**Uncrewed amphibious catamaran on tracks**

**Who needs it and why**
- Coastal posts without a quay get their stores by ship. Crews now wade them ashore from small boats.
- An integrator will fit our craft to one customer's anchorage and beach, with its own radios, sensors and cargo frames.

**What it must do**
- Carry 1,500 kg under cover, loaded by hand in 600 × 400 mm boxes.
- Run at 30 knots loaded, with 200 nautical miles of range at that speed.
- Drive loaded at 4 km/h on firm sand, and climb a 1 in 4 beach.
- Go 500 m inland and back without outside help.
- Press on the sand with 45 kPa at most, as a mean under the tracks.

**Limits**
- Length 12 m, beam 4.2 m; height 3.5 m standing on its tracks, with all fittings.
- 6 t with fuel and cargo, for the ship's crane.
- Loaded draft 0.6 m at sea.

**What it must fit**
- Cargo frames lock with 12 mm cross pins at 200 mm pitch, in two rows 660 mm apart.
- The camera turret weighs up to 30 kg, has four M8 threads on a 260 mm circle and needs an all-round view.
- Customer equipment runs on 24 V DC.

**Surroundings and safety**
- Salt water, surf and sand; washed down, not dismantled, between trips.
- Plating and framing to ISO 12215-5.
- Anyone standing on either side can stop it, and so can the operator by radio. One fault must not defeat the stop.

**Business**
- 12 craft a year.
- Works cost €450,000 each; one-off tooling €100,000 in all.
- We are a workboat yard with machine, sheet-metal, welding and joinery shops. Laminators, foundries, forges, moulders, heat treaters and electronics firms nearby supply us.

**Design reasoning**

## What the beach and the crane ask for

I budget 2,800 kg dry, but the plate and machinery add up to about 3,220 kg. With 660 kg of fuel and the cargo that makes 5,380 kg, or 52.8 kN. Four cases size the craft:

- **Standing:** 26.4 kN on each track.
- **Climbing 1 in 4,** with 10 % rolling resistance: 52.8 × (0.243 + 0.097) = 17.9 kN of pull.
- **Skid turn:** side grip at the ground bends each leg about its pivot, 825 mm up.
- **Slamming at 30 knots:** 59 kPa on the fore bottom, 30 on the tunnel roof and 20 on the wetted sides.

## Choices that set the layout

| Question | Chosen | Alternative | Why it loses |
|---|---|---|---|
| Hull material | welded aluminium plate | laminate from moulds | moulds for hulls, decks and house would eat the tooling budget at 12 craft a year |
| Stowing the tracks | swing inboard into wells in the bottom | fold up outside | 3.76 m of hull + 2 × 0.36 m of belt = 4.48 m, over the beam limit |
| | | lift straight up | long guides would slide in sand and carry the skid turn |
| Thrust | two waterjets | propellers | hull draft is about 0.5 m, which leaves 0.1 m for them |
| Power ashore | battery and hydraulic pack | pump on a diesel | the diesels are cooled by sea water, which is missing on the beach |

The two hulls leave a 1.24 m tunnel under a bridge deck. Cargo and fuel lie on the bridge in two bays, one between the track arms and one ahead of the fore arms. They balance the engines aft, so the centre of mass stays near the middle of the tracks.

## Legs that stand under their pivots

Each track hangs on two box arms, 200 mm wide, with 9.53 mm cheeks. The pivot is only 60 mm outboard of the belt's middle, so the weight passes almost straight up into the hull. An 80° swing lays the track's side plate flush with the 10° bottom.

Each arm has its own 70/36 ram. With the leg down its lever is 141 mm. Valves set at 210 bar hold 2 × 80.8 kN × 0.141 m = 22.8 kN m. A skid turn with a grip of 0.7 needs 0.7 × 26.4 × 0.825 + 26.4 × 0.06 = 16.8 kN m. Outward, the rams stand on their end stops.

The ram eyes fill the span between the pins' supports, so the 40 mm hollow pins work mainly in shear: 80.8 kN / (2 × 801 mm²) = 50 MPa.

## Tracks

The belt is 360 mm wide and lies flat for 2,065 mm: 52.8 kN / (2 × 0.36 × 2.065 m²) = 36 kPa. Sprocket and hub motor are aft, the idler is forward, and four road wheels run between two rows of lugs. Two grease cylinders tension the belt. The idler goes back 45 mm, so the belt lifts off over the lugs.

## What each axis needs and gets

| Axis | Needs | Gets |
|---|---|---|
| Leg swing, afloat | 250 kg × 9.81 × 0.6 m = 1.5 kN m | 12 kN m at 160 bar |
| Sprocket | 17.9 / 2 kN × 0.153 m = 1.4 kN m | 1.8 kN m |
| Impeller | 184 kW at 3,800 rpm = 462 N m | direct from the diesel |
| Nozzle | at 30 knots, at most 9.1 kN × sin 25° × 0.133 m = 0.51 kN m | 0.75 kN m |
| Reverse bucket | to be tested | 1.0 kN m |

At 85 rpm the two track motors take 2 × 18 cm³ × 30 × 85 = 92 l/min of the pump's 100. The same pack feeds rams, steering and buckets.

## Jets, and clean water for them

Each diesel drives a 230 mm impeller through a clutch. A tapered roller pair over the intake's sloping roof takes the thrust, estimated at 24 kN at most. It runs in oil, and a drained gap parts it from the face seal. The jet leaves the stator by a 96 mm throat and gives about 7.9 kN at rest, with 70 % of the power in the water.

The wells stay open to the sea. A 15° ramp leads the flow out of each and lays it back on the bottom 1.27 m ahead of the intake.

## Plate against slamming

The bottom is 4.76 mm thick. In the machinery bays its ribs stand 234 mm apart: 0.059 × 234² / (2 × 4.76²) = 71 MPa. Welded 5052 yields at about 65, so the wetted plates are 5083, which holds about 125. Sides and decks are 3.04 mm, with ribs behind the wetted sides except between the engine room and the well. The deckhouse facets, where only spray is expected, are 1.9 mm to save mass.

## Materials and processes at 12 craft a year

| Pieces | Material | Process | What it asks of the shape |
|---|---|---|---|
| Hulls, bridge, deckhouse, arms | 5083 for the wetted plates, 5052-H32 for the rest | laser, brake, rolls, welding | flat or single curves; butts where the cutting table ends |
| Stiffeners, rails, track beams | 6061-T6 | sawn stock | constant sections |
| Road wheels, idlers | A356 | sand cast, heat treated, turned | 2° draft, flat parting at the web |
| Stators | A356 | sand cast round one core, machined | pads milled for the pivots |
| Buckets | A356 | investment cast | arms and horn in one piece |
| Impellers | 316 | investment cast, ground, balanced | a die that parts along the blades |
| Nozzles, bearing housings | 6061-T6 | turned from bar | round, so no pattern to pay for |
| Pins, axles, shaft sleeves | 316 | turned; running faces ground | plain diameters |
| Sprocket discs | 316 | plasma-cut, drilled, welded | flat teeth |

Engines, track drives, rams, belts, hinges, turret and batteries are bought. The belt is moulded to order.

## Hoses past a moving pivot

Ram and motor lines leave the deck through eight-way rubber transits over each trunk. The motor's lines loop round the pivot and go down a recess in the aft arm. Cables lie in lanes along the side decks.

## Building and reaching it

1. Weld hulls and bridge. Then bore the pivots, and face and bore each jet's pad and bearing seat in line.
2. Bolt in the thrust bearings from the engine rooms, fit the jets from astern and lower the engines through the deck hatches.
3. Build each leg with its track on the bench, lift it in from below and pin it from deck hatches.
4. Fit tanks, floors, power pack and batteries.
5. Lower the deckhouse onto 22 studs. It comes off again for large repairs.

## Check against the brief

The model below still lacks lifting eyes, the loaders' platforms, and stiffeners for the foremost bottom, the wetted sides just aft of the wells, the upper sides and the deckhouse; these hold up its release.

- **1,500 kg cargo:** met at rest, spread over both bays; not shown at speed. Each of four rails takes 3.68 kN over 1.31 m: 58 MPa, where welded 6061 yields at about 115. So 2 g would use it up: the cargo's acceleration in waves at 30 knots has to be worked out, and the rails made heavier if it is more.
- **Boxes:** they fit the door, which is 698 mm wide inside its ledge, and a little over 600 where latches and open hinges reach in. Its sill is about 1.7 m above the sand, so the loaders need a step. Two folding platforms 0.9 m high, with handrails, are to come with each craft: one for the ship and one for the post. They aren't in the model yet, and must be drawn before release.
- **30 knots:** to be tested. The jets give about 2 × 1,025 × 0.00724 m² × 35 × (35 − 15.4) = 10.2 kN there, 19 % of the loaded weight. The hulls' drag, with the wells open, has to be worked out against that.
- **200 nautical miles:** met if 30 knots is reached. 660 kg at 81 kg/h lasts 8.1 h, or 240 miles.
- **4 km/h:** met, 4.9 km/h at 85 rpm. Rolling then takes 5.3 kN × 1.36 m/s / 0.6 = 12 kW of the pack's 14.
- **1 in 4:** missed in part. The pull is enough, 23.5 kN against 17.9, at about 2 km/h. But bow and stern overhang the tracks so far that they touch where a slope of more than about 10° begins sharply. Legs 0.25 m longer would clear it, but not fit their wells. I ask the buyer: does the customer's beach begin that sharply?
- **500 m and back:** met. Even if the whole way in climbs at 1 in 4, it takes 17.9 kN × 500 m / 0.6 = 4.1 kWh, and about 1 more back, of the battery's 9.6.
- **45 kPa mean:** met, 36 kPa. Under the fore end it is nearer 50 with cargo aboard.
- **Length, beam, height:** met; about 10.6, 3.76 and 3.13 m.
- **6 t:** 5.38 t by calculation, which leaves 0.62 t for the stiffeners and eyes that the model lacks. Their mass decides it; to be weighed. There are no lifting eyes, so the crane needs slings under the hulls. These can slip: four eyes must be welded to the transoms and collision bulkheads, worked out for the lift and proof-loaded.
- **Draft 0.6 m:** about 0.5 m estimated; to be tested.
- **Cargo pins, turret, 24 V:** met. The holes are 13 mm at 200 mm pitch, in rows 660 mm apart. The turret, 26 kg on four M8 screws on a 260 mm circle, looks out 350 mm above the roof, over the 295 mm aerials. The power box supplies 24 V.
- **Salt water and sand:** stainless pins, composite bushes, cassette seals and anodes; life to be tested.
- **ISO 12215-5:** missed in part; the rest to be checked panel by panel. The tunnel roof and most of the bottom and wetted sides, in 5083, are framed for it at 30 knots. Beside the wells, 411 mm of outer plate without ribs would get 183 MPa by the sum above, and a bottom span of 354 mm would get 163 at the full 59 kPa. So ribs and trunk walls stand at most 240 mm apart there, which leaves 75 on the bottom. In the bow, floors 220 mm apart do the same as far as the foremost frame. But ahead of it the last bottom panel is 0.9 m long and up to 0.7 m wide, and needs floors that fit its narrow sections. Between the engine room and the well, both wetted sides have no ribs for 617 mm: the outer plate gets the same 183 MPa, and 510 mm of inner wall gets 281. The upper sides suit sheltered water and are marginal in a seaway; the deckhouse fails even there, with 185 MPa from 1 kPa on its 1,155 mm panels. Stiffeners for all four, and their mass, have to be worked out.
- **Stop:** met. Two buttons are outside to port. To starboard the one inside the door can't be reached from the sand, so another is outside, in series with it. Each button and the radio receiver opens two separate chains.
- **12 a year:** not shown. The processes suit it, but the hours for each craft have to be added up against what the shops can give.
- **Cost and tooling:** not costed, so both limits are open. Parts and hours must be priced against €450,000, and patterns, dies and the belt's mould against €100,000. Welded plate, turned nozzles and bought drives serve both.

Three more weak spots stay open. The open wells may feed the jets some air at speed; if trials show it, the wells need doors. The legs swing only afloat, since they cannot raise a grounded craft, so they must be lowered while the water is still about 1.1 m deep. The dry mass is 15 % over my own budget, and has to be summed again with the missing stiffeners.

design.py (build123d, millimetres) builds the pieces and their assembly, and ends with product, the parts list, where each made piece names the folder of its shop programs. Its other words: bodies: what moves as one, the first standing still; joins: how the copies of a body hold; joints: a tree, each at 0 in the pose drawn; stops: copies that meet at the end of a range; loops: pins that close a linkage; couples: gears, screws, belts and cables; cables: drawn only; order: each copy with the way it comes from, and how far; show: about six seconds of the product at work; carries: the load of its use; yearly: how many are made in a year; spec: the ratings, loads, sizes and flows of such a product; drives: what moves each axis; tools: tool points with their payload; balances: it walks, flies, swims or balances. Part 1 of 6:

FILE: design.py
"""Uncrewed amphibious catamaran: two welded aluminium hulls, two waterjets and two rubber tracks that swing up into wells.

x runs to starboard, y forward from the transom, z up from the ground. Sizes are those of the starboard side.
"""
import math
from functools import cache

from build123d import *


# Plate gauges: hull and deckhouse are welded aluminium, where a maker with moulds might lay up sandwich
T1, T2, T3, T4, T5, T6, T8, T10, T16 = 1.52, 1.9, 3.04, 3.42, 4.76, 6.35, 7.94, 9.53, 15.88
BEND_R = 6
GASKET_T, PACKED_T = 3, 2.4  # rubber gaskets as cut and as fitted (20 %)
SEAL_PRESS = 0.2

# Hull lines, on the inside of the plating
INNER_X, KEEL_Z, DECK_Z = 625, 540, 1487
DEADRISE, CHINE_X = 10, 1708
KNUCKLE, SHEER_X = (1875, 1107), 1665
BOW_Y, FIRST_ROLL = 7350, 900  # each strake is straight to BOW_Y, then rolled on two radii
BOW_RADII = {"bottom": (5400, 3800), "lower": (4500, 3060), "upper": (6500, 3900)}
FLARE_Y, TIP_X, TIP_Y = 8220, 745, 10050
STRAKE_LENGTH = BOW_Y / 3  # plates are butted where the laser table ends
WALL_LENGTH = FLARE_Y / 4
DECK_BUTTS = (0, 1950, 3830, 5150, 7600, TIP_Y + 20)
ENGINE_BULKHEAD_Y, BAY_END_Y, BOW_FRAME_Y = 1950, 6730, 9100
# Framing against slamming at 30 kn, after ISO 12215-5: 59 kPa on the fore bottom, 30 on the tunnel's roof and 20 on the sides put 80 MPa at most on a panel's welds in the fore bottom and the roof, and 114 in the engine room's sides; the sides just aft of the wells still lack ribs
STRINGER, ENGINE_STRINGER = (60, 6), ((920, 1215), 1150)  # flat bars on the bottom
WELL_STRINGER_X, BOW_STRINGER_X = 1460, (840, 1060, 1275, 1490)
BAY_RIBS, WELL_RIB = 6, (480, 5)  # cross bars on the bottom; beside the well, their length, and their number between the arms
POCKET_RIB_AT, WELL_WALL_RIBS = 1037, 10  # one more beyond each arm, from the track's middle; and the ribs up the well's inner wall
BOW_FLOOR_Y, BOW_FLOOR_H, RING_FLOOR_H, LIMBER_D = (7570, 7785, 8000, 8440, 8660, 8880), 100, 200, 50
SIDE_RIB, ENGINE_RIBS, BOW_RIBS, WALL_RIB_L, STRAKE_RIB_L, BAR_LIMBER_D = (40, 5), 5, 2, 500, 400, 20  # flat bars up the wetted sides
WELL_BAR_L, END_BAR_L, END_BAR_X = 830, 680, (760, 875, 990, 1105)  # up the well's long wall, and close together up its aft end, which takes the spray
EXIT_Y, EXIT_SLOPE = 2000, 15  # a ramp leads the flow out of the well, and lays it on the bottom again ahead of the jet's intake
MANHOLE, MANHOLE_AT, DRAIN_D = 400, (1150, 1130), 30
DRAINS = ((690, 2020), (1260, 2640), (1260, 3240), (1260, 4810), (690, 6800))  # at the low corner of each room that has no pump
HULL_ANODE, KEEL_BAR = (200, 60, 30), (50, 3)

# Bridge between the hulls
BRIDGE_AFT_Y, BRIDGE_KNUCKLE_Z = 70, 1245
WET_AFT_Y, WET_SIDE_Z, WET_KEEL_Z = 470, 1050, 995
STERN_LIMBER_Z = WET_SIDE_Z + 35  # the stern beam's foot is outer skin, so its limber hole lies over the stern plate's seam
WET_LENGTH, RAMP_Y = 2150, 6900
BEAM_FLANGE, FLOOR_SCREW_Y, FLOOR_SCREW_X = {T5: 70, T3: 35}, 28, (-560, -150, 150, 560)
WET_BAR, WET_BAR_X = (60, 30, 3), (155, 310, 485)  # angle bars on the tunnel's roof: web, flange and wall; out from the keel
RAMP_BAR, RAMP_BARS = (80, 40, 4), range(250, 1400, 215)  # and down the ramp
LANE = (540, 1390)  # cable slot in each crossbeam
RAIL, RAIL_X, RAIL_PITCH = (50, 4, 1400), 330, 200  # cargo rail: square, wall, length

# Deckhouse: all five facets lean at 45 degrees
HOUSE_X, HOUSE_AFT_Y, HOUSE_CORNER_Y, HOUSE_H = 1652, 1940, 6555, 1125
HOUSE_BUTTS = (3090, 4245, 5400)
HOUSE_FLANGE, HOUSE_STUD_IN, HOUSE_FOAM, HOUSE_FOAM_T, FRAME_DEPTH = 100, 78, (30, 54), 12, 70
HOUSE_STUD, HOUSE_HOLE, HOUSE_WASHER = (40, 8, 28), 22, (8.4, 40, 3)  # the studs' bases leave the foam 8 of its 12; the holes give 7 each way

# Air boxes behind the slots of the two middle panels to port: the fore one breathes in, the aft one out
VENT_Z, VENT_SLOT, VENT_PITCH = 2150, (320, 44), (345, 64)
BOX_L, BOX_FALL, WEIR_X, WEIR_Z, WEIR_HOLE, SPIGOT_Y = 1080, 5, 600, 2425, (320, 130), (420, 120)
STOP_AT, LOCK_AT, FILLER_AT, BREATHER_AT, FILLER_D = (300, 1650), (600, 1650), (950, 1950), (1060, 2050), 50  # from a panel's aft butt, and height

# Hatches and door
LID_W, LID_R, LID_GAP = 750, 90, 4
HATCH_AT, HATCH_L = (1172, 1022), 1675
DOOR_Y, DOOR_UP, DOOR_L = 3578, 835, 1255
LEDGE_IN, LEDGE_OUT, LID_SEAL, LID_SEAL_H = 26, 12, (6, 24), 13  # the seal is squeezed to the ledge's depth of 9.5
LID_TUBE, LID_WALL, LID_TUBE_IN = (20, 40), 2, 65  # the frame round a lid's rim
HINGE_AT, HINGE_Y, LID_OPEN = (445, -45), 420, 95
HINGE_PAD, HINGE_FOOT_T, HINGE_SCREWS, HINGE_WASHER = (32, 90), 6, ((0, 30), (0, -30)), (6.4, 12, 1.6)
LATCH_X, LATCH_DROP, LATCH_STROKE, LATCH_NOSE, LATCH_TIP, HATCH_LOCK_AT = -460, 26, 30, 132, 150, (35, 1430)

# Track
TRACK_X, BELT_W = 1520, 360
SPROCKET_Y, WHEEL_PITCH, WHEELS = 2800, 413, 5
TREAD_R, BELT_R, BELT_EDGE_R, WHEEL_R = 195, 163, 148, 135
TREADS, TREAD_SWEEP, TREAD_STAGGER = 37, 108, 35
SIDE_PLATE_R = 140
WHEEL_W, LUG_W, LUG_H, LUG_GAP, SPROCKET_TEETH = 120, 30, 26, 4, 14
FRAME_X, FRAME_GAP = 1390, 295  # the inner plate's outer face, and the room to the side plate
TRACK_BEAM, WRENCH_HOLE, JACK_POST, SIDE_BAR, POST_DOWEL = (120, 5), 50, (50, 50, 265), (30, 30, 1940), (16, 40)
AXLE_D, COLLAR_D, AXLE_FOOT, WHEEL_BEARING = 35, 44, (68, 8, 20), (35, 72, 17)  # foot: diameter, rim and height; bearing 6207
AXLE_SPIGOT, IDLER_SPIGOT, IDLER_WASHER, IDLER_FLATS = (24, 8), (30, T10 + 0.8), (17, 45, 6), (36, 16)  # washer DIN 6340; flats: across and along
AXLE_HOLLOW = (26, 80)  # lightens the end that lies in the outer spacer
WHEEL_PRESS, WHEEL_FLOAT, WHEEL_SEAL, BEARING_IN = 0.03, 0.5, (44, 72, 8), 10  # one bearing locates the wheel; a seal lies outside each
WHEEL_RIM, WHEEL_WEB, WHEEL_HUB_R, WHEEL_DRAFT = 6, 8, 42, 2
MOTOR_PILOT, MOTOR_BOLT_R, HUB_D, HUB_BOLT_R, STAY_D = 150, 89, 130, 85, 20
GUSSET, PLATE_WINDOW, PLATE_SLOT = (105, 12, 20), (300, 100), (40, 90)  # gusset: its root, the straight there, and its tip; slot: width, and height over the axles
TENSION_TRAVEL, JACK_X = (-45, 15), (38, 222)  # the idler goes back until the lugs pass over it; the tensioners lie evenly about the belt
TENSIONER, GREASE_VALVES = (44, 32, 130), ((4755, -60), (4755, 60))  # barrel, plunger and the barrel's length; station and height over the axles

# Legs
ARM_Y, ARM_W = (3050, 4615), 200
ARM_LEAN, ARM_BACK, ARM_FRONT = 19.5, (1077, 338), (1228, 426)
PIVOT, ARM_RISE, ARM_HALF, SWING = (1580, 825), 38, 68, 90 - DEADRISE  # stowed, the side plate lies flush with the bottom, in a well that stays open to the sea
FOOT_HALF, LUG_REACH, RAM_TOP = 120, 180, (1442, 1415)
ARM_HUMP, KNEE_R = 120, (70, 150)  # inside the trunk the arm's back stands this far off its line, from the knee to the lug; outer and inner radius of the knee
WEB_TIP, RAM_NOTCH = (90, 14), (375, 104)  # the back web forks round the ram: from the pivot to its tips, and their width; to the notch's end, and its width
TRUNK_W, WELL_X, WELL_TOP_Z, WELL_Y, SLOT_X, KEEL_STRIP_X = 240, 1215, 1180, (2570, 5095), 1660, 745
PIN_D, PIN_BORE, BOSS_D, PAD_D, PAD_T, EYE_D = 40, 24, 70, 112, 14, 60
TUBE_D, TUBE_L, BUSH_PRESS, BUSH = 68, 212, 0.06, (48, 40, 64, 4)  # bush: outside, length, flange and its thickness
BUSH_PLAY, RAM_BORE = 0.25, 70  # the play leaves room for the press fit and for swelling
KEEPER_FLAT, KEEPER_SLOT, KEEPER_HOLE, PIN_END, PIN_PLAY = 14, (-0.1, T6 + 0.15), (28, 32), 15, 0.05  # axle holder after DIN 15058
O_RING, O_GROOVE, O_RING_Z, PIN_NOSE = (40, 3), (44.8, 4), 2, (1.8, 5)  # rod seals to ISO 3601-2, in the bosses; the pin's nose opens them at 20 degrees

# Waterjet, in its own frame: x across, y up from the jet's axis, z aft of the transom
JET_AT = (1065, 840)
JET_FLANGE, JET_FLANGE_T, JET_CORNER_R = (175, -195, 212), 16, 50  # half width, bottom, top
JET_BOLTS = [(s * x, y) for x, y in ((90, 185), (152, 120), (90, -172)) for s in (1, -1)]
COLLAR_R, COLLAR_Z, RIB_Z, STATOR_FLANGE_T, STATOR_BOLT_R = 170, 45, 32, 14, 160
BOWL = ((150, 59), (148, 115), (128, 190), (94, 244), (72, 280))  # radius, z
NOZZLE_Z, BALL_R, OUTLET_Z, OUTLET_R, NOZZLE_R, STEER = 310, 70, 443, (50, 61), 85, 25
NOZZLE_PLAY = 0.75  # between each ear and its pad, since the span of the ears is left as welded
BUCKET_Z, BUCKET_RAISED, BUCKET_REACH, BUCKET_WALL, OUTLET_RAKE = 270, 40, 228, 7, 15  # under the jet's axis the rim is raked back, which opens the scoops' outlets
SCOOP = ((1, -60, -28, 52, 4, 30), (20, -72, -30, 53, 38, 51), (45, -84, -32, 53, 62, 71), (86, -95, -38, 40, 76, 83),  # the waterway: x, bottom, crest, top, depth; and the depth outside
         (130, -103, -52, 1, 70, 77), (174, -106, -66, -27, 48, 57), (208, -99, -77, -56, 15, 27))
SCOOP_ARCH = ((1, 0), (0.95, 0.4), (0.74, 0.74), (0.4, 0.95), (0, 1), (-0.35, 0.94), (-0.65, 0.7), (-0.84, 0.36), (-1, 0))  # shares of height and depth; the lower lip leaves at 20 degrees and more
YOKE = ((0, 92, 84, 56, 154), (88, 60, 64, 26, 100))  # at its rim and its back: z; height and half width of the top, and of the shoulder
YOKE_BLENDS = (60, 10)  # from its top to its shoulders, and to its back
YOKE_FOOT, ARM_EYE, BUCKET_ARM_X, ARM_COVE = (-20, 20), (22, 12), 120, 10  # the yoke's underside at rim and back; radius and thickness of an arm's eye; its inner face, and the radius at its root
BUCKET_PLAY = 0.75  # on each side of an arm's eye, since the span of the arms is left as cast
BUCKET_LUG, HORN_ROOT, HORN_HALF = (186, -160), (56, 108), 15  # the horn's eye swings evenly about the rod's line, so the link leans 5 degrees at most
STEER_ROD, REVERSE_ROD, ANODE_AT = (153, -NOZZLE_R - T10 - T16 / 2), (0, 190), (-148, -135)
STEER_LINK, REVERSE_LINK, LINK_W, TILLER_R, TILLER_BOLTS = 140, 100, 26, 160, ((17, 38), (-17, 38))
EYE_R, EYE_W, ROD_END_L, ROD_STUD = 16, 16, 50, (12, 20)  # rod end 12 to ISO 12240-4, series K; tiller and horn have eyes of its size
ROD_BALL_D, LINK_GAP, LINK_SLEEVE_D = 22.2, 18, 16  # each pin clamps its two links on the rod end's ball and seal washers, or on a sleeve that turns in the bush
LINK_BUSH_D, NOZZLE_BUSH_D, BUCKET_BUSH_D = 19, 20, 23
ROD_D, ROD_IN, ROD_STROKE, JET_RAM_NOSE = 20, 101, 138, 27
IMPELLER_R, IMPELLER_L, IMPELLER_HUB_R, BLADES, BLADE_WRAP = 115, 100, 40, 3, -110  # left-handed, for engines that turn anticlockwise from astern
RING_R, RING_PRESS, DUCT_HALF, DUCT_T, VANES, THROAT_R = (115.5, 122), 0.08, 116, T6, 6, 48
DUCT_KNEE_Z, DUCT_SLOPE, DUCT_R, DUCT_FOOT, LIP_Z = -150, 30, 200, 35, -230
SHAFT_D, SLEEVE_D, SPACER_D, KEY, TAIL_Z, TAIL_BEARING = 40, 50, 45, (12, 8, 70), 170, (50, 64, 60)  # key DIN 6885 A
TAIL_PLAY = 0.3  # leaves a film of water once the bearing is pressed in and has swollen
SEAT_Z, HOUSING_D, HOUSING_L, HOUSING_BOLT_R, HOUSING_SPIGOT, CAP_T, CAP_SPIGOT = -505, 140, 80, 56, (80, 6), 15, 5
THRUST_BEARING, OIL_SEAL, CAP_SEAL = (40, 90, 50.5), (50, 72, 8), (58, 72, 8)  # taper rollers 31308, face to face, in oil between seals to DIN 3760
FACE_SEAL, SEAL_SEAT, DRAIN_GAP = (50, 66, 33.5), (52, 70, 14), (62, 73, 6)  # mechanical seal to EN 12756; the drained gap ahead of it: from, to, hole
RING_SPIGOT, RING_PLAY, PILOT_PLAY, FACED_FROM = 4, 0.2, 0.05, 19.05  # pad and seat are welded in as thicker plate, then faced and bored in line
COUPLING_L, COUPLING_D, COUPLING_BOLT_R, COUPLING_RECESS, COUPLING_PILOT, COUPLING_NOSE_L = 100, 130, 50, 22, 56, 17

# Machinery
BED_GAUGE, BED_FLANGE, ENGINE_BED_Z, ENGINE_FEET_Y = 520, 70, 760, (920, 1620)
BAY_X, BAY_BED_Z, BAY_FEET_Y = 1115, 780, (230, 470)
AIR_AT, STRAINER_AT = (1370, 1330), (1500, 430)
ELBOW_AT, RISER_Z, EXHAUST_SWEEP, EXHAUST_FALL = (780, 1394), 1300, 45, 14  # the exhaust falls all the way from 320 over the loaded waterline to 120 over it, under the bridge's stern
EXHAUST_HOSE, HOSE_CUFF, TAIL_L, BEAD_D = (100, 75, 570), 70, 85, 94  # the hose's outside; its start and end, from the elbow's centre
ELBOW_FLANGE, ELBOW_BOLT_R, FLAP_COLLAR, CLAMP_W, CLAMP_AT = (180, 8), 78, 4, 20, (6, 32)  # two clamps, from each end of the hose
AIR_INLET, AIR_WAY = (950, 1270, 1210, 1410), (670, 1460, 2090, 2550)  # openings in the engine bulkhead and in the deck ahead of it
EXHAUST_PIPE, BILGE_PIPE, AIR_PIPE = (90, 4), (25, 3, 50), (125, 3, 80)  # diameter, wall, length
FUEL_AT, FUEL_HOLE, HEAD_HOLE = (1600, LANE[1]), 40, 170
AFT_OUTLET, FORE_OUTLET, BRIDGE_OUTLET = (35, 1360), (690, 1400), (598, 1320)  # bilge water leaves 300 and more over the loaded waterline
NECKS, NECK_X = {"Filler neck": (300, (38, 3, 85)), "Vent neck": (390, (16, 2, 85))}, -415  # from the tank's middle, and the pipe for 38 and 16 hose to ISO 7840
TANK, TANK_Z, BEARER_FLANGE, BEARER_X, TANK_FOOT = (940, 1180, 360), 1075, 46, WET_BAR_X[1] + 30, 55
FOOT_T, STUD, TRANSIT_D, TRANSIT_PITCH = 6, (32, 2, 20), 96, 30  # stud: its base, the base's height, and its own
TRUNK_HOLE_X, TRANSITS_X, BULKHEAD_TRANSITS = 1385, 1300, ((720, 1400), (860, 1400))
TRUNK_HOLE, TRUNK_HOLE_Y, POCKET_HOLE, POCKET_HOLE_Y = (260, 500, 60), (ARM_Y[0] + 450, ARM_Y[1] - 450), (220, 220, 60), (2750, 4920)
BAY_HOLE, BAY_COVER, TREAD_PLATE = (750, 1200, 60), (-265, 400, 645, 40), (630, 915, 64)  # cover: from and to across, half length, upstand; tread plate: from, to, height
BOARD, BOARD_HOLES, BOARD_Z = (190, 130, 1.6), [(x, y) for x in (-89, 0, 89) for y in (-59, 59)] + [(-66, 0), (66, 0)], 16

# Fittings on the roof and deck
TURRET_Y, TURRET_R, TURRET_BASE_H, TURRET_FORK_H, TURRET_AXIS_H, TURRET_BALL_R, TURRET_GAP = 6290, 165, 45, 415, 350, 148, 214
POST_AT, AERIAL_AT, BLADE_Y = (-280, 6160), (437, 3180), 3590
AFT_CAMERA, AFT_CAMERA_Z, AFT_WINDOWS = (156, 86, 80), 2554, ((-42, 34), (18, 48))  # width, height and reach; the height of its stem; place and size of each window
CORNER_CAMERA, CORNER_CAMERA_Z, CORNER_CAMERA_IN, NOSE_CAMERA_Z = (85, 80), 2580, 45, 2535
DRUM_Y, DRUM_R, DRUM_H, DRUM_PLATE, DRUM_SCREWS = 340, 201, 200, (410, 450, 60), (170, 190)
STEM_D, STEM_L = 16, 22  # hollow M16 x 1.5 stem of each fitting

# Standard fasteners: head and key of ISO 4762; flats, head and nut heights of ISO 4017 and 4032
CAP_HEADS = {3: (5.5, 2.5), 6: (10, 5), 8: (13, 6), 10: (16, 8), 12: (18, 10), 16: (24, 14)}
HEXAGONS = {8: (13, 5.3, 6.8), 10: (16, 6.4, 8.4), 12: (18, 7.5, 10.8), 16: (24, 10, 14.8)}
CLEAR = {3: 3.2, 6: 6.6, 8: 9, 10: 11, 12: 13.5, 16: 17.5}
RIVET_NUTS, RIVET_HEAD = {6: (9, 22, 8, 18), 8: (11, 20, 11, 20), 12: (16, 26, 14, 26)}, 1.5  # body, length, start and end of the thread; depth of the sunk head
PIVOT_SCREW, BUCKET_SCREW, LINK_SCREW = (16, 12, 12, 16), (20, ARM_EYE[1] + 2 * BUCKET_PLAY, 16, 22), (12, 30, 10, 16)  # shoulder and its length, thread and its length


def sin(angle):
    return math.sin(math.radians(angle))


def cos(angle):
    return math.cos(math.radians(angle))


def tan(angle):
    return math.tan(math.radians(angle))


def polar(r, angle, centre=(0, 0)):
    return centre[0] + r * cos(angle), centre[1] + r * sin(angle)


def circle_of(r, count, start=0):
    return [polar(r, start + 360 * k / count) for k in range(count)]


def corners_of(x, y):
    return [(i * x, j * y) for i in (1, -1) for j in (1, -1)]


def heading(a, b):
    return math.degrees(math.atan2(b[1] - a[1], b[0] - a[0]))


def line(point, angle, left=0):
    """A straight through point at angle, moved to its left."""
    return polar(left, angle + 90, point), angle


def meet(first, second):
    (p, a), (q, b) = first, second
    return polar(((q[0] - p[0]) * sin(b) - (q[1] - p[1]) * cos(b)) / sin(b - a), a, p)


def chain(lines):
    return [meet(a, b) for a, b in zip(lines, lines[1:])]


def bottom_z(x):
    return KEEL_Z + (x - INNER_X) * tan(DEADRISE)


# Sizes that follow from those above
KEEL, CHINE, SHEER = (INNER_X, KEEL_Z), (CHINE_X, bottom_z(CHINE_X)), (SHEER_X, DECK_Z)
STRAKES = {"bottom": (KEEL, CHINE, T5), "lower": (CHINE, KNUCKLE, T3), "upper": (KNUCKLE, SHEER, T3)}
FLARE = heading((FLARE_Y, INNER_X), (TIP_Y, TIP_X))
TUNNEL_X, DECK_TOP = INNER_X - T3, DECK_Z + T3
FLANGE_Z = DECK_TOP + HOUSE_STUD[1]
HOUSE_Z = FLANGE_Z + T4
ROOF_Z, ROOF_X, ROOF_AFT_Y = HOUSE_Z + HOUSE_H, HOUSE_X - HOUSE_H, HOUSE_AFT_Y + HOUSE_H
NOSE_Y = HOUSE_CORNER_Y + HOUSE_X
ROOF_NOSE_Y = NOSE_Y - HOUSE_H / cos(45)
AXLE_Z, TRACK_L = TREAD_R, WHEEL_PITCH * WHEELS
IDLER_Y, TRACK_MID_Y = SPROCKET_Y + TRACK_L, SPROCKET_Y + TRACK_L / 2
WHEEL_Y = [SPROCKET_Y + WHEEL_PITCH * (k + 1) for k in range(WHEELS)]
JACK_POST_Y = WHEEL_Y[-2] + WHEEL_R + 13 + JACK_POST[0] / 2
JACK_Y, SIDE_BAR_Y = JACK_POST_Y + JACK_POST[0] / 2, JACK_POST_Y + 30 - SIDE_BAR[2] / 2
WHEEL_FROM = TRACK_X - WHEEL_W / 2 - FRAME_X
DISC_Z = [TRACK_X - FRAME_X + s * (WHEEL_W / 2 + LUG_GAP + LUG_W / 2) - T16 / 2 for s in (-1, 1)]
STRINGER_L = WELL_Y[0] - T3 - ENGINE_BULKHEAD_Y
BEAM_X = FRAME_X - T10 - TRACK_BEAM[0] / 2
RAM_LUG = polar(-LUG_REACH, ARM_RISE, PIVOT)
RAM_LENGTH = math.dist(RAM_TOP, RAM_LUG)
RAM_STROKE = RAM_LENGTH - math.dist(RAM_TOP, polar(-LUG_REACH, ARM_RISE - SWING, PIVOT))
PIN_SPAN = TRUNK_W + 2 * (T6 + PAD_T)
BEAM_SPAN = TRUNK_W + T6 + T5  # over a pair of crossbeams, whose webs are centred on the trunk walls
TANK_BAY = ARM_Y[1] - ARM_Y[0] - BEAM_SPAN
TANK_Y = [ARM_Y[1] + s * (BEAM_SPAN + TANK_BAY) / 2 for s in (-1, 1)]
FLOOR_L, FLOOR_MIDDLE = BEAM_SPAN / 2 + TANK_BAY + 54, (BEAM_SPAN + TANK_BAY) / 2  # a cargo floor, and the middle between its crossbeams
BAY_Y = (WELL_Y[1] + T3 + BAY_END_Y - T3) / 2
JET_FLOOR = -(JET_AT[1] - bottom_z(JET_AT[0])) * cos(DEADRISE)
DUCT_TOE_Z = DUCT_KNEE_Z - (DUCT_HALF - JET_FLOOR) / tan(DUCT_SLOPE)
DUCT_AXIS_Z = DUCT_KNEE_Z - (DUCT_HALF + DUCT_T / cos(DUCT_SLOPE)) / tan(DUCT_SLOPE)
BEARING_Z = SEAT_Z - HOUSING_L  # the thrust bearing's front face
COUPLING_Z = BEARING_Z - COUPLING_L
SHAFT_FRONT_Z = COUPLING_Z + COUPLING_RECESS
KEY_Z = (IMPELLER_L / 2, (BEARING_Z + SHAFT_FRONT_Z) / 2)
SPACER_L = -BEARING_Z - THRUST_BEARING[2] - (TAIL_Z - IMPELLER_L)
BUCKET_ARM_LEAN = heading((0, 0), (BUCKET_REACH, YOKE[0][3] - ARM_EYE[0] - 0.5))
ROD_HOLE = JET_RAM_NOSE + 0.5
SPACER_PIPE = (SPACER_D, (SPACER_D - SHAFT_D) / 2 - 0.1, SPACER_L)
ENGINE_Y = -COUPLING_Z - T5
BOTTOM = (Align.CENTER, Align.CENTER, Align.MIN)
TOP = (Align.CENTER, Align.CENTER, Align.MAX)


# Sketches and features that many pieces share

def polygon(points, radii=None):
    """A face through points; radii gives the corners that are rounded, by their number."""
    face = Face(Wire.make_polygon([(*p, 0) for p in points]))
    face = face if face.normal_at().Z > 0 else -face
    for k, radius in (radii or {}).items():
        face = face.fillet_2d(radius, [face.vertices().sort_by_distance((*points[k], 0))[0]])
    return face


def rectangle(x0, x1, y0, y1, radius=0):
    return polygon([(x0, y0), (x1, y0), (x1, y1), (x0, y1)], dict.fromkeys(range(4), radius) if radius else None)


def folded(points, thickness, *bends):
    """The section of a bent plate: one face runs through points, the metal lies to its left; bends: their inner radii, the last for all that follow."""
    angles, bends = [heading(a, b) for a, b in zip(points, points[1:])], bends or (BEND_R,)
    other = chain([line(points[0], angles[0] + 90), *(line(p, a, thickness) for p, a in zip(points, angles)), line(points[-1], angles[-1] + 90)])
    radii = {}
    for k in range(1, len(points) - 1):
        left, radius = sin(angles[k] - angles[k - 1]) > 0, bends[min(k, len(bends)) - 1]
        radii[k], radii[2 * len(points) - 1 - k] = radius + thickness * left, radius + thickness * (not left)
    return polygon([*points, *other[::-1]], radii)


def half_section(profile, radii=None):
    """The sketch of a turned shape, from (radius, z) points."""
    return Plane.XZ * polygon(profile, radii)


def bored(inside, outside, z0, z1, chamfer=0.5):
    """The half section of a ring with broken edges, from its diameters."""
    a, b, c = inside / 2, outside / 2, chamfer
    return half_section([(a, z0 + c), (a + c, z0), (b - c, z0), (b, z0 + c), (b, z1 - c), (b - c, z1), (a + c, z1), (a, z1 - c)])


def holes(points, diameter):
    """Round holes in the sketch at hand."""
    with Locations(*points):
        Circle(diameter / 2, mode=Mode.SUBTRACT)


def block(x, y, z, radius=0, mode=Mode.ADD):
    """A block between the pairs x, y and z, with round upright edges."""
    extrude(Plane.XY.offset(z[0]) * rectangle(*x, *y, radius), z[1] - z[0], mode=mode)


def barrel(diameter, start, end, mode=Mode.ADD):
    """A cylinder from one point to another."""
    way = Vector(end) - Vector(start)
    add(Solid.make_cylinder(diameter / 2, way.length, Plane(start, z_dir=way)), mode=mode)


def bores(points, diameter, z0, z1):
    for x, y in points:
        barrel(diameter, (x, y, z0), (x, y, z1), Mode.SUBTRACT)


def rivet_seats(points, d, top, t):
    """Countersunk holes for rivet nuts, down through a wall t thick."""
    r = RIVET_NUTS[d][0] / 2
    for x, y in points:
        barrel(2 * r, (x, y, top), (x, y, top - t - 1), Mode.SUBTRACT)
        add(Solid.make_cone(r + RIVET_HEAD, r, RIVET_HEAD, Plane((x, y, top), z_dir=(0, 0, -1))), mode=Mode.SUBTRACT)


def across(y):
    """A plane across the craft, with x and z as its axes; plates grow aft from it."""
    return Plane((0, y, 0), (1, 0, 0), (0, -1, 0))


def along(x, y=0):
    """A plane along the craft, with y and z as its axes; plates grow to starboard from it."""
    return Plane((x, y, 0), (0, 1, 0), (1, 0, 0))


def flat(plane, points):
    return [tuple(plane.to_local_coords(Vector(p)))[:2] for p in points]


def facet(points):
    """The plane of a facet whose corners run anticlockwise from outside."""
    a, b, c = (Vector(p) for p in points[:3])
    return Plane(a, b - a, (b - a).cross(c - b))


# ---------------------------------------------------------------- Hulls

def strake_plane(name):
    """x forward, y up the strake, z outward."""
    low, high, _ = STRAKES[name]
    angle = heading(low, high)
    return Plane((low[0], 0, low[1]), (0, 1, 0), (sin(angle), 0, -cos(angle)))


def rolled_in(name, y):
    """How far a strake has curved inward at station y."""
    first, second = BOW_RADII[name]
    run, turn = max(y - BOW_Y, 0), math.degrees(FIRST_ROLL / first)
    if run <= first * sin(turn):
        return first - math.sqrt(first ** 2 - run ** 2)
    return first - (first - second) * cos(turn) - math.sqrt(second ** 2 - (run - (first - second) * sin(turn)) ** 2)


def hull_section(y, plated=False):
    """Keel, chine, knuckle, sheer and the inner deck edge at station y."""
    wall = line((INNER_X + max(y - FLARE_Y, 0) * tan(FLARE), 0), -90, -T3 * plated)
    strakes = [line(low, heading(low, high), rolled_in(name, y) - t * plated) for name, (low, high, t) in STRAKES.items()]
    return chain([wall, *strakes, line(SHEER, 180, -T3 * plated), wall])


@cache
def moulded_hull():
    """The solid that the starboard hull's plates are laid on."""
    end = TIP_Y + 300
    with BuildPart() as hull:
        plan = [(INNER_X, 0), (2 * CHINE_X, 0), (2 * CHINE_X, end), (INNER_X + (end - FLARE_Y) * tan(FLARE), end), (INNER_X, FLARE_Y)]
        extrude(polygon(plan), DECK_Z)
        for name, (first, second) in BOW_RADII.items():
            strake = strake_plane(name)
            with BuildSketch(Plane(strake.origin, strake.x_dir, strake.y_dir)):
                with BuildLine():
                    straight = Line((-10, 0), (BOW_Y, 0))
                    easy = JernArc(straight @ 1, (1, 0), first, math.degrees(FIRST_ROLL / first))
                    tight = JernArc(easy @ 1, easy % 1, second, 65)
                    Polyline(tight @ 1, (-10, (tight @ 1).Y), straight @ 0)
                make_face()
            extrude(amount=2 * CHINE_X, both=True, mode=Mode.INTERSECT)
    return hull.part


def hull_face(plane):
    """The flat face of the moulded hull that lies in plane, as a sketch."""
    faces = [f for f in moulded_hull().faces().filter_by(GeomType.PLANE) if all(abs(plane.to_local_coords(Vector(v)).Z) < 0.01 for v in f.vertices())]
    face = plane.to_local_coords(faces[0])
    return face if face.normal_at().Z > 0 else -face


FLARE_PLANE = Plane((INNER_X, FLARE_Y, 0), (sin(FLARE), cos(FLARE), 0), (cos(FLARE), -sin(FLARE), 0))
JETS = [Plane((s * JET_AT[0], -T5, JET_AT[1]), (cos(DEADRISE), 0, s * sin(DEADRISE)), (0, -1, 0)) for s in (1, -1)]


EXHAUST_WAY = -Vector(*polar(cos(EXHAUST_FALL), EXHAUST_SWEEP), sin(EXHAUST_FALL))
EXHAUST = Axis((JET_AT[0], *ELBOW_AT), EXHAUST_WAY)
COUNTER = facet([(0, WET_AFT_Y, WET_SIDE_Z), (TUNNEL_X, WET_AFT_Y, WET_SIDE_Z), (TUNNEL_X, BRIDGE_AFT_Y, BRIDGE_KNUCKLE_Z)])  # the sloping face of the bridge's stern


def exhaust_hole(plane):
    """The oval that lets the exhaust pipe slant through the plate on plane.."""
    centre, way = plane.to_local_coords(plane.offset(T3 / 2).intersect(EXHAUST)), plane.to_local_coords(plane.origin + EXHAUST_WAY)
    r, slant = EXHAUST_PIPE[0] / 2 + 0.15, math.degrees(math.acos(abs(way.Z)))
    return Location((centre.X, centre.Y), heading((0, 0), (way.X, way.Y))) * Face(Wire([Edge.make_ellipse(r / cos(slant) + T3 / 2 * tan(slant), r + 0.3)]))


def up_bottom(x):
    """The distance along the bottom plate from the keel to x."""
    return (x - INNER_X) / cos(DEADRISE)


EXIT_W, EXIT_SPAN = up_bottom(WELL_X - T3) - up_bottom(KEEL_STRIP_X), WELL_Y[0] - T3 - EXIT_Y
EXIT_L, EXIT_H = (WELL_Y[0] - EXIT_Y) / cos(EXIT_SLOPE), (WELL_Y[0] - EXIT_Y) * tan(EXIT_SLOPE)


def make_bottom_plate(n, between=(INNER_X, CHINE_X)):
    """Bottom plate n from aft, with the jet's intake, the track's well and the slots of its arms; the well parts the second plate in two."""
    with BuildPart() as plate:
        with BuildSketch():
            add(rectangle((n - 1) * STRAKE_LENGTH, n * STRAKE_LENGTH, *map(up_bottom, between)))
            middle = flat(strake_plane("bottom"), [JETS[0].origin])[0][1]
            add(rectangle(-LIP_Z - T5, -DUCT_TOE_Z - T5, middle - DUCT_HALF, middle + DUCT_HALF, 3), mode=Mode.SUBTRACT)
            holes([(STRAINER_AT[1], up_bottom(STRAINER_AT[0]))], 38)
            holes([(y, up_bottom(x)) for x, y in DRAINS], DRAIN_D + 0.3)
            add(rectangle(EXIT_Y, WELL_Y[1], up_bottom(KEEL_STRIP_X), up_bottom(WELL_X - T3)), mode=Mode.SUBTRACT)
            for y in ARM_Y:
                add(rectangle(y - TRUNK_W / 2, y + TRUNK_W / 2, up_bottom(WELL_X) - 50, up_bottom(SLOT_X), 10), mode=Mode.SUBTRACT)
        extrude(amount=T5)
    return plate.part


def make_exit_ramp():
    """Roofs the well's tail.."""
    with BuildPart() as plate:
        extrude(rectangle(0, EXIT_L, -EXIT_W / 2, EXIT_W / 2), T5)
    return plate.part


def make_exit_cheek():
    """Stands on the bottom at each side of the exit ramp, and a little over it for the weld.."""
    length, proud = EXIT_SPAN, 10
    with BuildPart() as plate:
        extrude(polygon([(0, 0), (length, 0), (length, EXIT_H + proud), (0, proud)]), T3)
    return plate.part


def make_side_plate():
    """Both side strakes in one, bent at the knuckle."""
    with BuildPart() as plate:
        with BuildSketch(Plane.XZ):
            add(folded([SHEER, KNUCKLE, CHINE], T3))
        extrude(amount=STRAKE_LENGTH / 2, both=True)
    return plate.part


def make_bow_plate(strake, n, port=False):
    """The strake's first or second rolled plate."""
    face = next(f for f in moulded_hull().faces().filter_by(GeomType.CYLINDER) if abs(f.radius - BOW_RADII[strake][n - 1]) < 1)
    with BuildPart() as plate:
        thicken(face, STRAKES[strake][2])
        if port:
            mirror(about=Plane.YZ, mode=Mode.REPLACE)
    return plate.part


def make_inner_wall(n):
    """Inner wall plate n from aft; exhaust, bilge water and fuel lines pass through them."""
    with BuildPart() as plate:
        with BuildSketch():
            add(hull_face(along(INNER_X)))
            add(polygon([(0, KEEL_Z + T5), (0, KEEL_Z - T5), (BOW_Y, KEEL_Z - T5), (BOW_Y + 200, KEEL_Z + T5)]))  # it laps the bottom plate's edge
            add(rectangle((n - 1) * WALL_LENGTH, n * WALL_LENGTH + (n == 4), 0, ROOF_Z), mode=Mode.INTERSECT)
            add(exhaust_hole(along(TUNNEL_X)), mode=Mode.SUBTRACT)
            holes([FUEL_AT], FUEL_HOLE)
            holes([AFT_OUTLET], BILGE_PIPE[0] + 0.2)
            holes([HATCH_LOCK_AT], STEM_D + 0.5)
        extrude(amount=T3)
    return plate.part


def make_stem_wall():
    with BuildPart() as plate:
        with BuildSketch():
            add(hull_face(FLARE_PLANE))
        extrude(amount=T3)
    return plate.part


def make_deck_plate(n):
    """Deck plate n from aft: the engine hatch, and under the deckhouse the hand holes and the machinery bay's hatchway."""
    with BuildPart() as plate:
        with BuildSketch():
            add(hull_face(Plane.XY.offset(DECK_Z)))
            add(rectangle(0, 2 * CHINE_X, DECK_BUTTS[n - 1], DECK_BUTTS[n]), mode=Mode.INTERSECT)
            with Locations(HATCH_AT):
                RectangleRounded(LID_W, HATCH_L, LID_R, mode=Mode.SUBTRACT)
            add(rectangle(*AIR_WAY, 60), mode=Mode.SUBTRACT)
            for size, x, stations in ((TRUNK_HOLE, TRUNK_HOLE_X, TRUNK_HOLE_Y), (POCKET_HOLE, TRUNK_HOLE_X, POCKET_HOLE_Y), (BAY_HOLE, BAY_X, [BAY_Y])):
                with Locations(*((x, y) for y in stations)):
                    RectangleRounded(*size, mode=Mode.SUBTRACT)
            holes([(TRANSITS_X, y) for y in ARM_Y], TRANSIT_D)
        extrude(amount=T3)
    return plate.part


def make_bay_cover():
    """Over the batteries or the power pack: cables and air come up inboard of its upstand, and air leaves by its slots.."""
    inner, outer, half, upstand = BAY_COVER
    with BuildPart() as cover:
        with BuildSketch(Plane.XZ):
            add(folded([(inner, upstand), (inner, 0), (outer, 0)], T1))
        extrude(amount=half, both=True)
        with BuildSketch(), Locations((outer - 80, 0)), GridLocations(50, 280, 2, 4):
            SlotOverall(240, 30, rotation=90)
        extrude(amount=T1, mode=Mode.SUBTRACT)
        bores(UNIT_STUDS["Bay cover"], 11, 0, T1)
    return cover.part


def make_tread_plate():
    """Bridges the hoses and cables inside the door.."""
    inner, outer, height = TREAD_PLATE
    with BuildPart() as plate:
        with BuildSketch(Plane.XZ):
            add(folded([(inner, 0), (inner, height), (outer, height), (outer, 0)], T3))
        extrude(amount=LID_W / 2, both=True)
    return plate.part


def jet_outline(margin):
    half, low, high = JET_FLANGE
    return rectangle(-half - margin, half + margin, low - margin, high + margin, JET_CORNER_R + margin)


def make_transom():
    with BuildPart() as plate:
        with BuildSketch():
            add(polygon(hull_section(0, plated=True)))
            with Locations(Location(JET_AT, DEADRISE)):
                add(jet_outline(10.2), mode=Mode.SUBTRACT)
        extrude(amount=T5)
    return plate.part


def make_bulkhead(room):
    """By the room that it closes: cables and air pass high up in the engine room's, the exit ramp in the well's, bilge water in the bay's, and a man in the bow's.."""
    with BuildPart() as plate:
        with BuildSketch():
            add(polygon(hull_section(0), {2: BEND_R}))
            if room == "engine":
                holes(BULKHEAD_TRANSITS, TRANSIT_D)
                holes([AIR_AT], AIR_PIPE[0] + 0.4)
                add(rectangle(*AIR_INLET, 40), mode=Mode.SUBTRACT)
            elif room == "well":
                with Locations(Location((KEEL_STRIP_X, bottom_z(KEEL_STRIP_X)), DEADRISE)):
                    add(rectangle(0, EXIT_W, -T5, EXIT_H), mode=Mode.SUBTRACT)
            elif room == "bay":
                holes([FORE_OUTLET], BILGE_PIPE[0] + 0.2)
            elif room == "bow":
                holes([MANHOLE_AT], MANHOLE + 0.5)
        extrude(amount=T3)
    return plate.part


def make_trunk_wall():
    """One wall of an arm's trunk: it carries the pivot and the ram, and arches over the well.."""
    keel, chine, knuckle, sheer, top = hull_section(0)
    with BuildPart() as plate:
        with BuildSketch():
            add(polygon([(WELL_X, bottom_z(WELL_X)), chine, knuckle, sheer, top, (INNER_X, WELL_TOP_Z), (WELL_X, WELL_TOP_Z)], {2: BEND_R, 6: 60}))
            holes([PIVOT, RAM_TOP], BOSS_D + 0.4)
            with Locations(((INNER_X + WELL_X) / 2, (WELL_TOP_Z + DECK_Z) / 2)), GridLocations(260, 0, 2, 1):
                Circle(80, mode=Mode.SUBTRACT)
        extrude(amount=T6)
    return plate.part


PEAK_DRAIN = polar(45, 50, hull_section(FLARE_Y)[0])


def make_bow_frame(y, floor=0):
    """A ring frame with a floor so deep, or the collision bulkhead.."""
    corners = hull_section(y)
    with BuildPart() as plate:
        with BuildSketch():
            add(polygon(corners, {2: BEND_R}))
            if floor:
                edges = [line(a, heading(a, b), floor if a == corners[0] else FRAME_DEPTH) for a, b in zip(corners, corners[1:] + corners[:1])]
                add(polygon(chain(edges + edges[:1]), dict.fromkeys(range(5), 40)), mode=Mode.SUBTRACT)
                holes(corners[:1], LIMBER_D)
            else:
                holes([MANHOLE_AT], MANHOLE + 0.5)
                holes([PEAK_DRAIN], DRAIN_D + 0.3)
        extrude(amount=T3)
    return plate.part


def make_well_wall(length):
    with BuildPart() as plate:
        with BuildSketch():
            add(rectangle(0, length, bottom_z(WELL_X + T3), DECK_Z))
        extrude(amount=T3)
    return plate.part


def box_tube(side, wall, length, height=None):
    """Square or oblong tube along z, about its middle, in the part at hand."""
    x, y = side / 2, (height or side) / 2
    extrude(rectangle(-x, x, -y, y, wall + 1), length / 2, both=True)
    extrude(rectangle(wall - x, x - wall, wall - y, y - wall, 1), length / 2, both=True, mode=Mode.SUBTRACT)


def make_keel_bar():
    """Stiffens the inner wall where the well leaves it no bottom."""
    with BuildPart() as bar:
        box_tube(*KEEL_BAR, WELL_Y[1] - WELL_Y[0])
        barrel(8, (0, 0, 0), (0, -KEEL_BAR[0], 0), Mode.SUBTRACT)
    return bar.part


def make_stringer(length, section=STRINGER, limbers=False):
    """A flat bar on edge; where it lies across the bilge water's way, with a limber hole near each end."""
    height, t = section
    with BuildPart() as bar:
        Box(length, t, height, align=BOTTOM)
        for x in (length / 2 - 100, 100 - length / 2) if limbers else ():
            barrel(BAR_LIMBER_D, (x, -t, BAR_LIMBER_D / 2 + 4), (x, t, BAR_LIMBER_D / 2 + 4), Mode.SUBTRACT)
    return bar.part


def make_cross_bar(span, section=STRINGER, slope=DEADRISE):
    """A flat bar up a sloping plate."""
    (height, t), half = section, span / cos(slope) / 2
    lean = height * tan(slope)
    with BuildPart() as bar:
        extrude(Plane.XZ * polygon([(-half, 0), (half, 0), (half + lean, height), (lean - half, height)]), t / 2, both=True)
    return bar.part


def make_angle_bar(length, section):
    """It stands on the toe of its web, along x."""
    height, flange, t = section
    with BuildPart() as bar:
        extrude(Plane.YZ * polygon([(0, 0), (0, height), (-flange, height), (-flange, height - t), (-t, height - t), (-t, 0)]), length / 2, both=True)
        for x in (length * 0.3, length * -0.3):
            barrel(BAR_LIMBER_D, (x, -t, BAR_LIMBER_D / 2 + 4), (x, t, BAR_LIMBER_D / 2 + 4), Mode.SUBTRACT)
    return bar.part


def make_bow_floor(y):
    """Stands across the bottom where it slams, with a leg up the wall and one up the lower strake."""
    (keel, chine, knuckle, *_), leg = hull_section(y), SIDE_RIB[0]
    head = line((0, min(DECK_Z, WET_SIDE_Z + (DECK_Z - WET_SIDE_Z) * (y - RAMP_Y) / (FLARE_Y - RAMP_Y))), 0)
    strake = heading(chine, knuckle)
    inside = chain([line(knuckle, strake + 90, BEND_R), line(chine, strake, leg), line(keel, DEADRISE, BOW_FLOOR_H), line(keel, 90, -leg), head, line(keel, 90)])
    with BuildPart() as floor:
        with BuildSketch():
            add(polygon([keel, chine, polar(-BEND_R, strake, knuckle), *inside], {4: BOW_FLOOR_H, 5: BOW_FLOOR_H}))
            holes([keel], LIMBER_D)
        extrude(amount=T5)
    return floor.part


def bed_web_x(middle, outer):
    return middle + (BED_GAUGE + BED_FLANGE) / 2 * (1 if outer else -1)


BED_SPAN, CHINE_SPAN = BED_GAUGE + BED_FLANGE, CHINE_X - bed_web_x(BAY_X, True)


def bed_sizes(engine, outer):
    """Height, length, thread, hole stations and gauge of a bed."""
    if engine:
        length, feet = ENGINE_BULKHEAD_Y - T3, [y - (ENGINE_BULKHEAD_Y - T3) / 2 for y in ENGINE_FEET_Y]
        middle, top, thread, t = JET_AT[0], ENGINE_BED_Z, 12, T6
    else:
        length, feet = BAY_END_Y - WELL_Y[1] - 2 * T3, BAY_FEET_Y
        middle, top, thread, t = BAY_X, BAY_BED_Z, 8, T5
    return top - bottom_z(bed_web_x(middle, outer) + t * (not outer)), length, thread, [s * y for y in feet for s in (1, -1)], t


def girder(height, flange, length, t, bend, bays):
    """A flanged girder about the middle of its top, in the part at hand: in each bay a limber hole, and a lightening hole if it is deep."""
    extrude(Plane.XZ * folded([(flange, 0), (0, 0), (0, -height)], t, bend), length / 2, both=True)
    for y in (length * ((k + 0.5) / bays - 0.5) for k in range(bays)):
        if height > 3 * LIMBER_D:
            barrel(height // 20 * 10, (-t, y, -height / 2), (2 * t, y, -height / 2), Mode.SUBTRACT)
        y += math.copysign(length / bays / 3, y)
        barrel(min(LIMBER_D, height // 2), (-t, y, -height), (2 * t, y, -height), Mode.SUBTRACT)


def make_bed(engine, outer):
    """On the bottom, under an engine or in a machinery bay.."""
    height, length, thread, stations, t = bed_sizes(engine, outer)
    with BuildPart() as bed:
        girder(height, BED_FLANGE, length, t, 12 if engine else BEND_R, 1 + (ENGINE_RIBS if engine else BAY_RIBS))
        rivet_seats([(BED_FLANGE / 2, y) for y in stations], thread, 0, t)
    return bed.part


def make_pipe(diameter, wall, length):
    """An outlet, a duct or a spacer.."""
    with BuildPart() as pipe:
        with BuildSketch():
            Circle(diameter / 2)
            Circle(diameter / 2 - wall, mode=Mode.SUBTRACT)
        extrude(amount=length)
    return pipe.part


# ---------------------------------------------------------------- Bridge

WET_X = TUNNEL_X - 0.3
RAMP_TOE_Y = RAMP_Y - (WET_SIDE_Z - WET_KEEL_Z) * (FLARE_Y - RAMP_Y) / (DECK_Z - WET_SIDE_Z)
RAMP = [(TUNNEL_X, FLARE_Y, DECK_Z), (TUNNEL_X, RAMP_Y, WET_SIDE_Z), (0, RAMP_TOE_Y, WET_KEEL_Z), (-TUNNEL_X, RAMP_Y, WET_SIDE_Z), (-TUNNEL_X, FLARE_Y, DECK_Z)]
BRIDGE_DECKS = ((BRIDGE_AFT_Y - T3, DECK_BUTTS[1] + 30), (DECK_BUTTS[1] + 30, ARM_Y[1] - FLOOR_L - 1), (ARM_Y[1] + FLOOR_L + 1, FLARE_Y))

CROSSBEAMS = [*((y + s * BEAM_SPAN / 2, 90 + 90 * s) for y in ARM_Y for s in (-1, 1)), (TANK_Y[1] + TANK_BAY / 2, 0)]  # these carry legs, tanks and cargo
LIGHT_BEAMS = [((WET_AFT_Y + ENGINE_BULKHEAD_Y) / 2, 0), (ENGINE_BULKHEAD_Y, 0), (BAY_END_Y, 180)]
WET_BAYS = {  # from web to web; under the tanks their bearers take the middle bars' place
    "Aft": [(y + T3, y + (ENGINE_BULKHEAD_Y - WET_AFT_Y) / 2) for y in (WET_AFT_Y, LIGHT_BEAMS[0][0])],
    "Middle": [(ENGINE_BULKHEAD_Y + T3, CROSSBEAMS[0][0])],
    "Short": [(y - BEAM_SPAN / 2 + T5, y + BEAM_SPAN / 2 - T5) for y in ARM_Y],
    "Tank": [(y - TANK_BAY / 2, y + TANK_BAY / 2) for y in TANK_Y],
    "Fore": [(CROSSBEAMS[-1][0] + T5, BAY_END_Y - T3)],
}
BRIDGE_HAND_HOLES = [(0, 2400), (0, 7350)]


def wet_z(x):
    return WET_KEEL_Z + (WET_SIDE_Z - WET_KEEL_Z) * x / WET_X


def wet_corners(n):
    aft = WET_AFT_Y + (n - 1) * WET_LENGTH
    keel, side = (RAMP_TOE_Y, RAMP_Y) if n == 3 else (aft + WET_LENGTH,) * 2
    return [(0, aft, WET_KEEL_Z), (0, keel, WET_KEEL_Z), (WET_X, side, WET_SIDE_Z), (WET_X, aft, WET_SIDE_Z)]


def make_wet_deck(n):
    """One half of the shallow vee that roofs the tunnel."""
    with BuildPart() as plate:
        with BuildSketch():
            add(polygon(flat(facet(wet_corners(n)), wet_corners(n))))
        extrude(amount=T3)
    return plate.part


def make_wet_bar(bay):
    start, end = WET_BAYS[bay][0]
    return make_angle_bar(end - start, WET_BAR)


def make_bridge_ramp():
    """Rises from the tunnel's roof to the foredeck.."""
    with BuildPart() as plate:
        with BuildSketch():
            add(polygon(flat(facet(RAMP), RAMP)))
        extrude(amount=T3)
    return plate.part


def make_bridge_stern():
    with BuildPart() as plate:
        with BuildSketch(Plane.YZ):
            add(folded([(WET_AFT_Y, WET_SIDE_Z), (BRIDGE_AFT_Y, BRIDGE_KNUCKLE_Z), (BRIDGE_AFT_Y, DECK_Z)], T3))
        extrude(amount=TUNNEL_X, both=True)
        with BuildSketch(across(BRIDGE_AFT_Y)), Locations(BRIDGE_OUTLET):
            Circle((BILGE_PIPE[0] + 0.2) / 2)
        extrude(amount=2 * T3, both=True, mode=Mode.SUBTRACT)
        with BuildSketch(COUNTER):
            add(exhaust_hole(COUNTER))
            mirror(about=Plane.YZ)
        extrude(amount=T3, mode=Mode.SUBTRACT)
    return plate.part


TAIL_FROM = EXHAUST_HOSE[2] - HOSE_CUFF
OUTLET_L, OUTLET_MITRE = (COUNTER.offset(T3 + 6).intersect(EXHAUST) - EXHAUST.position).length - TAIL_FROM - TAIL_L, EXHAUST_WAY.get_angle(COUNTER.z_dir)


def make_exhaust_outlet():
    """Welded through the engine room's wall and the bridge's stern, and mitred to the stern's slope.."""
    with BuildPart() as pipe:
        add(make_pipe(*EXHAUST_PIPE, 2 * OUTLET_L))
        split(bisect_by=Plane((0, 0, OUTLET_L), z_dir=(-sin(OUTLET_MITRE), 0, -cos(OUTLET_MITRE))))
    return pipe.part


def bead(r, z, way):
    """The half section of a hose tail's bead, from the tail's tip at z."""
    return [(r - 1, z), (BEAD_D / 2, z + 8 * way), (BEAD_D / 2, z + 12 * way), (r, z + 12 * way)]


def make_exhaust_tail():
    """Butt-welded to the outlet."""
    r, bore = EXHAUST_PIPE[0] / 2, EXHAUST_PIPE[0] / 2 - EXHAUST_PIPE[1]
    with BuildPart() as tail:
        revolve(half_section([(bore, 0.5), (bore + 0.5, 0), *bead(r, 0, 1), (r, TAIL_L - 2), (r - 2, TAIL_L), (bore + 0.5, TAIL_L), (bore, TAIL_L - 0.5)]), Axis.Z)
    return tail.part


def make_bridge_deck(n):
    with BuildPart() as plate:
        with BuildSketch():
            add(rectangle(-TUNNEL_X, TUNNEL_X, *BRIDGE_DECKS[n - 1]))
            holes(BRIDGE_HAND_HOLES, 320)
            holes([(0, DRUM_Y)], 300)  # a hand hole under the terminal's plate
        extrude(amount=T3)
        if n == 1:
            rivet_seats([(x, DRUM_Y + y) for x, y in corners_of(*DRUM_SCREWS)], 6, T3, T3)
    return plate.part


def make_crossbeam(t, limber_z=WET_KEEL_Z):
    """A web with a top flange, lightened, with a cable slot at each side and a limber hole in the middle.."""
    with BuildPart() as beam:
        with BuildSketch(Plane.YZ):
            add(folded([(BEAM_FLANGE[t], DECK_Z), (0, DECK_Z), (0, WET_KEEL_Z - 10)], t))
        extrude(amount=TUNNEL_X, both=True)
        with BuildSketch(Plane.XZ):
            add(polygon([(-TUNNEL_X - 10, 0), (-TUNNEL_X - 10, WET_SIDE_Z), (-WET_X, WET_SIDE_Z), (0, WET_KEEL_Z), (WET_X, WET_SIDE_Z), (TUNNEL_X + 10, WET_SIDE_Z), (TUNNEL_X + 10, 0)]))
            with Locations((0, 1260)), GridLocations(320, 0, 3, 1):
                Circle(120)
            with Locations((0, limber_z)):
                Circle(LIMBER_D / 2)
            with Locations(LANE, (-LANE[0], LANE[1])):
                SlotOverall(90, 60, rotation=90)
        extrude(amount=20, both=True, mode=Mode.SUBTRACT)
        if t == T5:
            rivet_seats([(x, FLOOR_SCREW_Y) for x in FLOOR_SCREW_X], 8, DECK_Z, t)
    return beam.part


FLOOR_SCREWS = [(x, y) for x in FLOOR_SCREW_X for y in (BEAM_SPAN / 2 - FLOOR_SCREW_Y, BEAM_SPAN / 2 + TANK_BAY + FLOOR_SCREW_Y)]
SENDER_AT = (LANE[0], BEAM_SPAN / 2 + 200)


def make_cargo_floor():
    """The payload bay's floor, which lifts out over a tank."""
    with BuildPart() as plate:
        with BuildSketch():
            add(rectangle(1 - TUNNEL_X, TUNNEL_X - 1, 1, FLOOR_L, 5))
            holes(FLOOR_SCREWS, CLEAR[8])
            holes([SENDER_AT], FUEL_HOLE)
            holes([(0, FLOOR_MIDDLE)], HEAD_HOLE)
            for y, pipe in NECKS.values():
                holes([(NECK_X, FLOOR_MIDDLE - y)], pipe[0] + 12)
        extrude(amount=T3)
    return plate.part


def make_cargo_rail():
    """With cross holes for 12 mm lashing pins.."""
    with BuildPart() as rail:
        box_tube(*RAIL)
        for k in range(-3, 4):
            barrel(13, (-RAIL[0], 0, k * RAIL_PITCH), (RAIL[0], 0, k * RAIL_PITCH), Mode.SUBTRACT)
    return rail.part


# ---------------------------------------------------------------- Deckhouse

ROOF_CORNER_Y = ROOF_NOSE_Y - ROOF_X
FACETS = {
    "aft": [(-HOUSE_X, HOUSE_AFT_Y, HOUSE_Z), (HOUSE_X, HOUSE_AFT_Y, HOUSE_Z), (ROOF_X, ROOF_AFT_Y, ROOF_Z), (-ROOF_X, ROOF_AFT_Y, ROOF_Z)],
    "side": [(HOUSE_X, HOUSE_AFT_Y, HOUSE_Z), (HOUSE_X, HOUSE_CORNER_Y, HOUSE_Z), (ROOF_X, ROOF_CORNER_Y, ROOF_Z), (ROOF_X, ROOF_AFT_Y, ROOF_Z)],
    "front": [(HOUSE_X, HOUSE_CORNER_Y, HOUSE_Z), (0, NOSE_Y, HOUSE_Z), (0, ROOF_NOSE_Y, ROOF_Z), (ROOF_X, ROOF_CORNER_Y, ROOF_Z)],
}
HOUSE = {name: facet(points) for name, points in FACETS.items()}
SIDE_BUTTS = [-10, *(y - HOUSE_AFT_Y for y in HOUSE_BUTTS), NOSE_Y]
FRONT_BUTT = HOUSE_X / cos(45) / 2
AFT_HALF = ROOF_X
FRAME_Y = [*(y + T3 / 2 for y in HOUSE_BUTTS), ROOF_CORNER_Y - 140]


def on_facet(name, x, z):
    """The place x along a facet's foot and at height z, in the facet's own axes."""
    return x, (z - HOUSE_Z) / sin(45)


AFT_STEM = on_facet("aft", HOUSE_X, AFT_CAMERA_Z)
CORNER_STEM = on_facet("front", (CORNER_CAMERA_Z - HOUSE_Z) * tan(22.5) + CORNER_CAMERA_IN, CORNER_CAMERA_Z)
NOSE_WAY = on_facet("front", 2 * FRONT_BUTT - (NOSE_CAMERA_Z - HOUSE_Z) - 22, NOSE_CAMERA_Z)


def house_panel(name, start, end):
    """The sketch of a facet between two butts."""
    return (polygon(flat(HOUSE[name], FACETS[name])) & rectangle(start, end, -10, 2 * HOUSE_H)).faces()[0]


def make_house_aft(middle):
    with BuildPart() as plate:
        with BuildSketch():
            add(house_panel("aft", HOUSE_X - AFT_HALF, HOUSE_X + AFT_HALF) if middle else house_panel("aft", HOUSE_X + AFT_HALF, NOSE_Y))
            holes([AFT_STEM], STEM_D + 0.5)
        extrude(amount=T2)
    return plate.part


def make_house_side(n, door=False):
    with BuildPart() as plate:
        with BuildSketch():
            add(house_panel("side", SIDE_BUTTS[n - 1], SIDE_BUTTS[n]))
            if n == 3:  # the starboard stop button
                holes([on_panel(*STOP_AT)], STEM_D + 0.5)
            if door:
                with Locations((DOOR_Y - HOUSE_AFT_Y, DOOR_UP)):
                    RectangleRounded(LID_W, DOOR_L, LID_R, mode=Mode.SUBTRACT)
        extrude(amount=T2)
    return plate.part


def on_panel(y, z):
    """A place on the third side panel, from its aft butt."""
    return on_facet("side", SIDE_BUTTS[2] + y, z)


PANEL_L = HOUSE_BUTTS[2] - HOUSE_BUTTS[1]
SILL = (HOUSE_X + HOUSE_Z - VENT_Z, VENT_Z)
AIR_BOX = [SILL, meet(line(SILL, 180 - BOX_FALL), line((WEIR_X, 0), 90)), (WEIR_X, HOUSE_X + HOUSE_Z - WEIR_X)]


def make_house_vent_side():
    """A port panel with air slots, a tank's filler and breather, a stop button, and a lock or socket.."""
    u, v = on_panel(PANEL_L / 2, VENT_Z)
    with BuildPart() as plate:
        with BuildSketch():
            add(house_panel("side", SIDE_BUTTS[2], SIDE_BUTTS[3]))
            with Locations((u, v + VENT_SLOT[1] / 2 + VENT_PITCH[1])), GridLocations(*VENT_PITCH, 3, 3):
                SlotOverall(*VENT_SLOT, mode=Mode.SUBTRACT)
            holes([on_panel(*at) for at in (STOP_AT, LOCK_AT, BREATHER_AT)], STEM_D + 0.5)
            holes([on_panel(*FILLER_AT)], FILLER_D + 0.4)
        extrude(amount=T2)
    return plate.part
